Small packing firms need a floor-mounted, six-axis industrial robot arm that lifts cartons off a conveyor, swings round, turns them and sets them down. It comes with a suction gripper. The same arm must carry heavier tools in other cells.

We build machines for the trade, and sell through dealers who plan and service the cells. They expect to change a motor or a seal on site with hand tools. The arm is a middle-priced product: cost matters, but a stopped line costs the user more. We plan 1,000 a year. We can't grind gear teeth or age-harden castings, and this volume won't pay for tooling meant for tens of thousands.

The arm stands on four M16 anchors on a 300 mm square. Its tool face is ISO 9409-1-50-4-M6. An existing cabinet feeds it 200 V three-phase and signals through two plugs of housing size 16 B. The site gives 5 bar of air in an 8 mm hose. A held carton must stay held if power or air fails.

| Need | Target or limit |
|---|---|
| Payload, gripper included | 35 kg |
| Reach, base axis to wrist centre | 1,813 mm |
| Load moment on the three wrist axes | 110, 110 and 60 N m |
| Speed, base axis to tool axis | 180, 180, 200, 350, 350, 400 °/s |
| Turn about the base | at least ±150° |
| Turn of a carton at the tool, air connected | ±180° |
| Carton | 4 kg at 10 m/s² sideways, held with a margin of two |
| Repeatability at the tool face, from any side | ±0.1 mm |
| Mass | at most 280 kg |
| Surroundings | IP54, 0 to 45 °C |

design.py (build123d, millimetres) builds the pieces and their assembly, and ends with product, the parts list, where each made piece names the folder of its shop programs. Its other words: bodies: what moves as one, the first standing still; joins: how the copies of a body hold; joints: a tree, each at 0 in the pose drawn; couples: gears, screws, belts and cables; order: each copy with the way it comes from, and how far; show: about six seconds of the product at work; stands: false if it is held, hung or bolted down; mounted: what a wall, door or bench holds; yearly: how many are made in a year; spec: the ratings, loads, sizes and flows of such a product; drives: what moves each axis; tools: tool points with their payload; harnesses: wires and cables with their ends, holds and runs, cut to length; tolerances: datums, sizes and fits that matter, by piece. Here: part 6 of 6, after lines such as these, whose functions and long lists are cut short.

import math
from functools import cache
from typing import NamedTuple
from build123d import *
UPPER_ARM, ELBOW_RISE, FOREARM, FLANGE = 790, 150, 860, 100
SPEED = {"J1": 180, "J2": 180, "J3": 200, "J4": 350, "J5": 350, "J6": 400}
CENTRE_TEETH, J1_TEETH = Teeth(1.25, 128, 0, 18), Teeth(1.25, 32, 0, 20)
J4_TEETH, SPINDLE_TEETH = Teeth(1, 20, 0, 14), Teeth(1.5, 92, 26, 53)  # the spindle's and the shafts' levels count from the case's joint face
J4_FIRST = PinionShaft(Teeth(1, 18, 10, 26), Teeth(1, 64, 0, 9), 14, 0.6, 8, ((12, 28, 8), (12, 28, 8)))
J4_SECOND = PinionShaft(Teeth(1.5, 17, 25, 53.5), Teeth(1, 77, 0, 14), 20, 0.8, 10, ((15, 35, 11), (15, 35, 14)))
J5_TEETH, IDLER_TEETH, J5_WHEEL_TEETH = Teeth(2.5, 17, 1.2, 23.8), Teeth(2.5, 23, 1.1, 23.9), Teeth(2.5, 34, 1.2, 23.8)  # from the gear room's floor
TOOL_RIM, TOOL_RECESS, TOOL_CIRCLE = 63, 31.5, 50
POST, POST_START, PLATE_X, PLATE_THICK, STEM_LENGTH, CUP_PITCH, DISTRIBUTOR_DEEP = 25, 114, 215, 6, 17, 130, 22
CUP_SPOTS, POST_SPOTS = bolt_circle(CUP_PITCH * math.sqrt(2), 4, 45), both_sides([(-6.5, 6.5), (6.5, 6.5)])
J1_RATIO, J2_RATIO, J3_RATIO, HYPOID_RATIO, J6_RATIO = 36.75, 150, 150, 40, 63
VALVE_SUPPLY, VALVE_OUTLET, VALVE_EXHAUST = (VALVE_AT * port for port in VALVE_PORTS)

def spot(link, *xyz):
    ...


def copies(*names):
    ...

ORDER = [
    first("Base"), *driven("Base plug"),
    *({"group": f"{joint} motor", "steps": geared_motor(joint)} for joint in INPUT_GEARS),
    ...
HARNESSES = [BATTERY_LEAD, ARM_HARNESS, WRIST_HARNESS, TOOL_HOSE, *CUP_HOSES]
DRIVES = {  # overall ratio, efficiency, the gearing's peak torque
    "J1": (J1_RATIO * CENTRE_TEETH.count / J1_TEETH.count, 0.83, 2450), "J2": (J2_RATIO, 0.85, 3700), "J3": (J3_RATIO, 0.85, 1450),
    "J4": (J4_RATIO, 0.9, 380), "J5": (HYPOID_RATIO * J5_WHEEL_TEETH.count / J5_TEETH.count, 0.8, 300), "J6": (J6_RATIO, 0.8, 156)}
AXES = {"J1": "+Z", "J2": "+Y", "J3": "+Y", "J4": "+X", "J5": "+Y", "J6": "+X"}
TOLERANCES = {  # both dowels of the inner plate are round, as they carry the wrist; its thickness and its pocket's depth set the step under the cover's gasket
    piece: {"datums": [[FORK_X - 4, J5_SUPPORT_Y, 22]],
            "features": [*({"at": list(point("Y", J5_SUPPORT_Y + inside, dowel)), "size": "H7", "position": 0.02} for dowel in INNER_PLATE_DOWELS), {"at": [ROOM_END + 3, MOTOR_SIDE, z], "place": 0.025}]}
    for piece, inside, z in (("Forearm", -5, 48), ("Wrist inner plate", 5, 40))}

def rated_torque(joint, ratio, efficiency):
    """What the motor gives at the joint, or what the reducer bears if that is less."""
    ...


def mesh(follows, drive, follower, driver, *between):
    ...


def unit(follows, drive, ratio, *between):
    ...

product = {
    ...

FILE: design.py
    "couples": [
        unit("J1 centre gear", "J1", J1_RATIO, "J1 reducer input", "J1 reducer carrier"),
        mesh("J1 rotor", "J1 centre gear", J1_TEETH, CENTRE_TEETH, "J1 pinion-1", "Centre gear-1"),
        unit("J2 rotor", "J2", J2_RATIO, "J2 reducer input", "J2 reducer carrier"),
        unit("J3 rotor", "J3", J3_RATIO, "J3 reducer input", "J3 reducer carrier"),
        mesh("J4 second shaft", "J4", J4_SECOND.teeth, SPINDLE_TEETH, "J4 second shaft-1", "J4 spindle-1"),
        mesh("J4 first shaft", "J4 second shaft", J4_FIRST.teeth, J4_SECOND.wheel, "J4 first shaft-1", "J4 second wheel-1"),
        mesh("J4 rotor", "J4 first shaft", J4_TEETH, J4_FIRST.wheel, "J4 pinion-1", "J4 wheel-1"),
        mesh("J5 front idler", "J5", IDLER_TEETH, J5_WHEEL_TEETH, "J5 idler-1", "J5 wheel-1") | {"ratio": J5_WHEEL_TEETH.count / IDLER_TEETH.count},  # its axis points the other way
        mesh("J5 rear idler", "J5 front idler", IDLER_TEETH, IDLER_TEETH, "J5 idler-2", "J5 idler-1"),
        mesh("J5 cross shaft", "J5 rear idler", J5_TEETH, IDLER_TEETH, "J5 pinion-1", "J5 idler-2"),
        unit("J5 rotor", "J5 cross shaft", HYPOID_RATIO, "J5 hypoid pinion", "J5 hypoid ring"),
        unit("J6 rotor", "J6", -J6_RATIO, "J6 reducer input", "J6 reducer output")],
    "drives": [{"joint": name, "by": copies(f"{name} motor stator", f"{name} motor rotor"), "rated": rated_torque(name, ratio, efficiency), "peak": peak, "speed": SPEED[name], "brake": True}
               for name, (ratio, efficiency, peak) in DRIVES.items()],
    "tools": [{"on": "Tool flange-1", "at": spot("tool", FLANGE, 0, 0), "payload_kg": 35}],  # the arm's rating; the four cups hold 264 N, twice what a 4 kg carton asks at 10 m/s2 sideways
    "harnesses": HARNESSES,
    "order": ORDER,
    "show": [
        {"move": {"J2": 22, "J3": 2, "J5": -24}, "seconds": 0.9},
        {"move": {"J2": -12, "J3": -12, "J5": 24}, "seconds": 0.9},
        {"move": {"J1": 90, "J2": 8, "J3": -12, "J5": 4, "J6": 90}, "seconds": 1.2},
        {"move": {"J2": 30, "J3": -16, "J5": -14}, "seconds": 0.8},
        {"move": {"J1": -85, "J2": -20, "J3": -15, "J4": 90, "J5": -30, "J6": -45}, "seconds": 1.7},
        {"move": dict.fromkeys(AXES, 0), "seconds": 1.1}],
    "stands": False,
    "mounted": ["Base-1"],  # by the site's four M16 anchors
    "tolerances": TOLERANCES,
    "spec": {"grams": 251000,
             "watts": 1000, "ip": 54, "celsius": [0, 45], "mates": [["Tool flange-1", f"PCD {TOOL_CIRCLE}"]],
             "flows": [{"of": "air", "bar": 5, "in": spot("base", *(VALVE_SUPPLY * Pos(0, 0, 19)).position), "out": spot("base", *(VALVE_EXHAUST * Pos(0, 0, 1)).position), "bore": 3},
                       {"of": "air", "bar": 0.6, "in": spot("tool", PLATE_X + PLATE_THICK + STEM_LENGTH + 4, *CUP_SPOTS[0]), "out": spot("tool", PLATE_X - 17, *CUP_SPOTS[0]), "bore": 3}]},
}
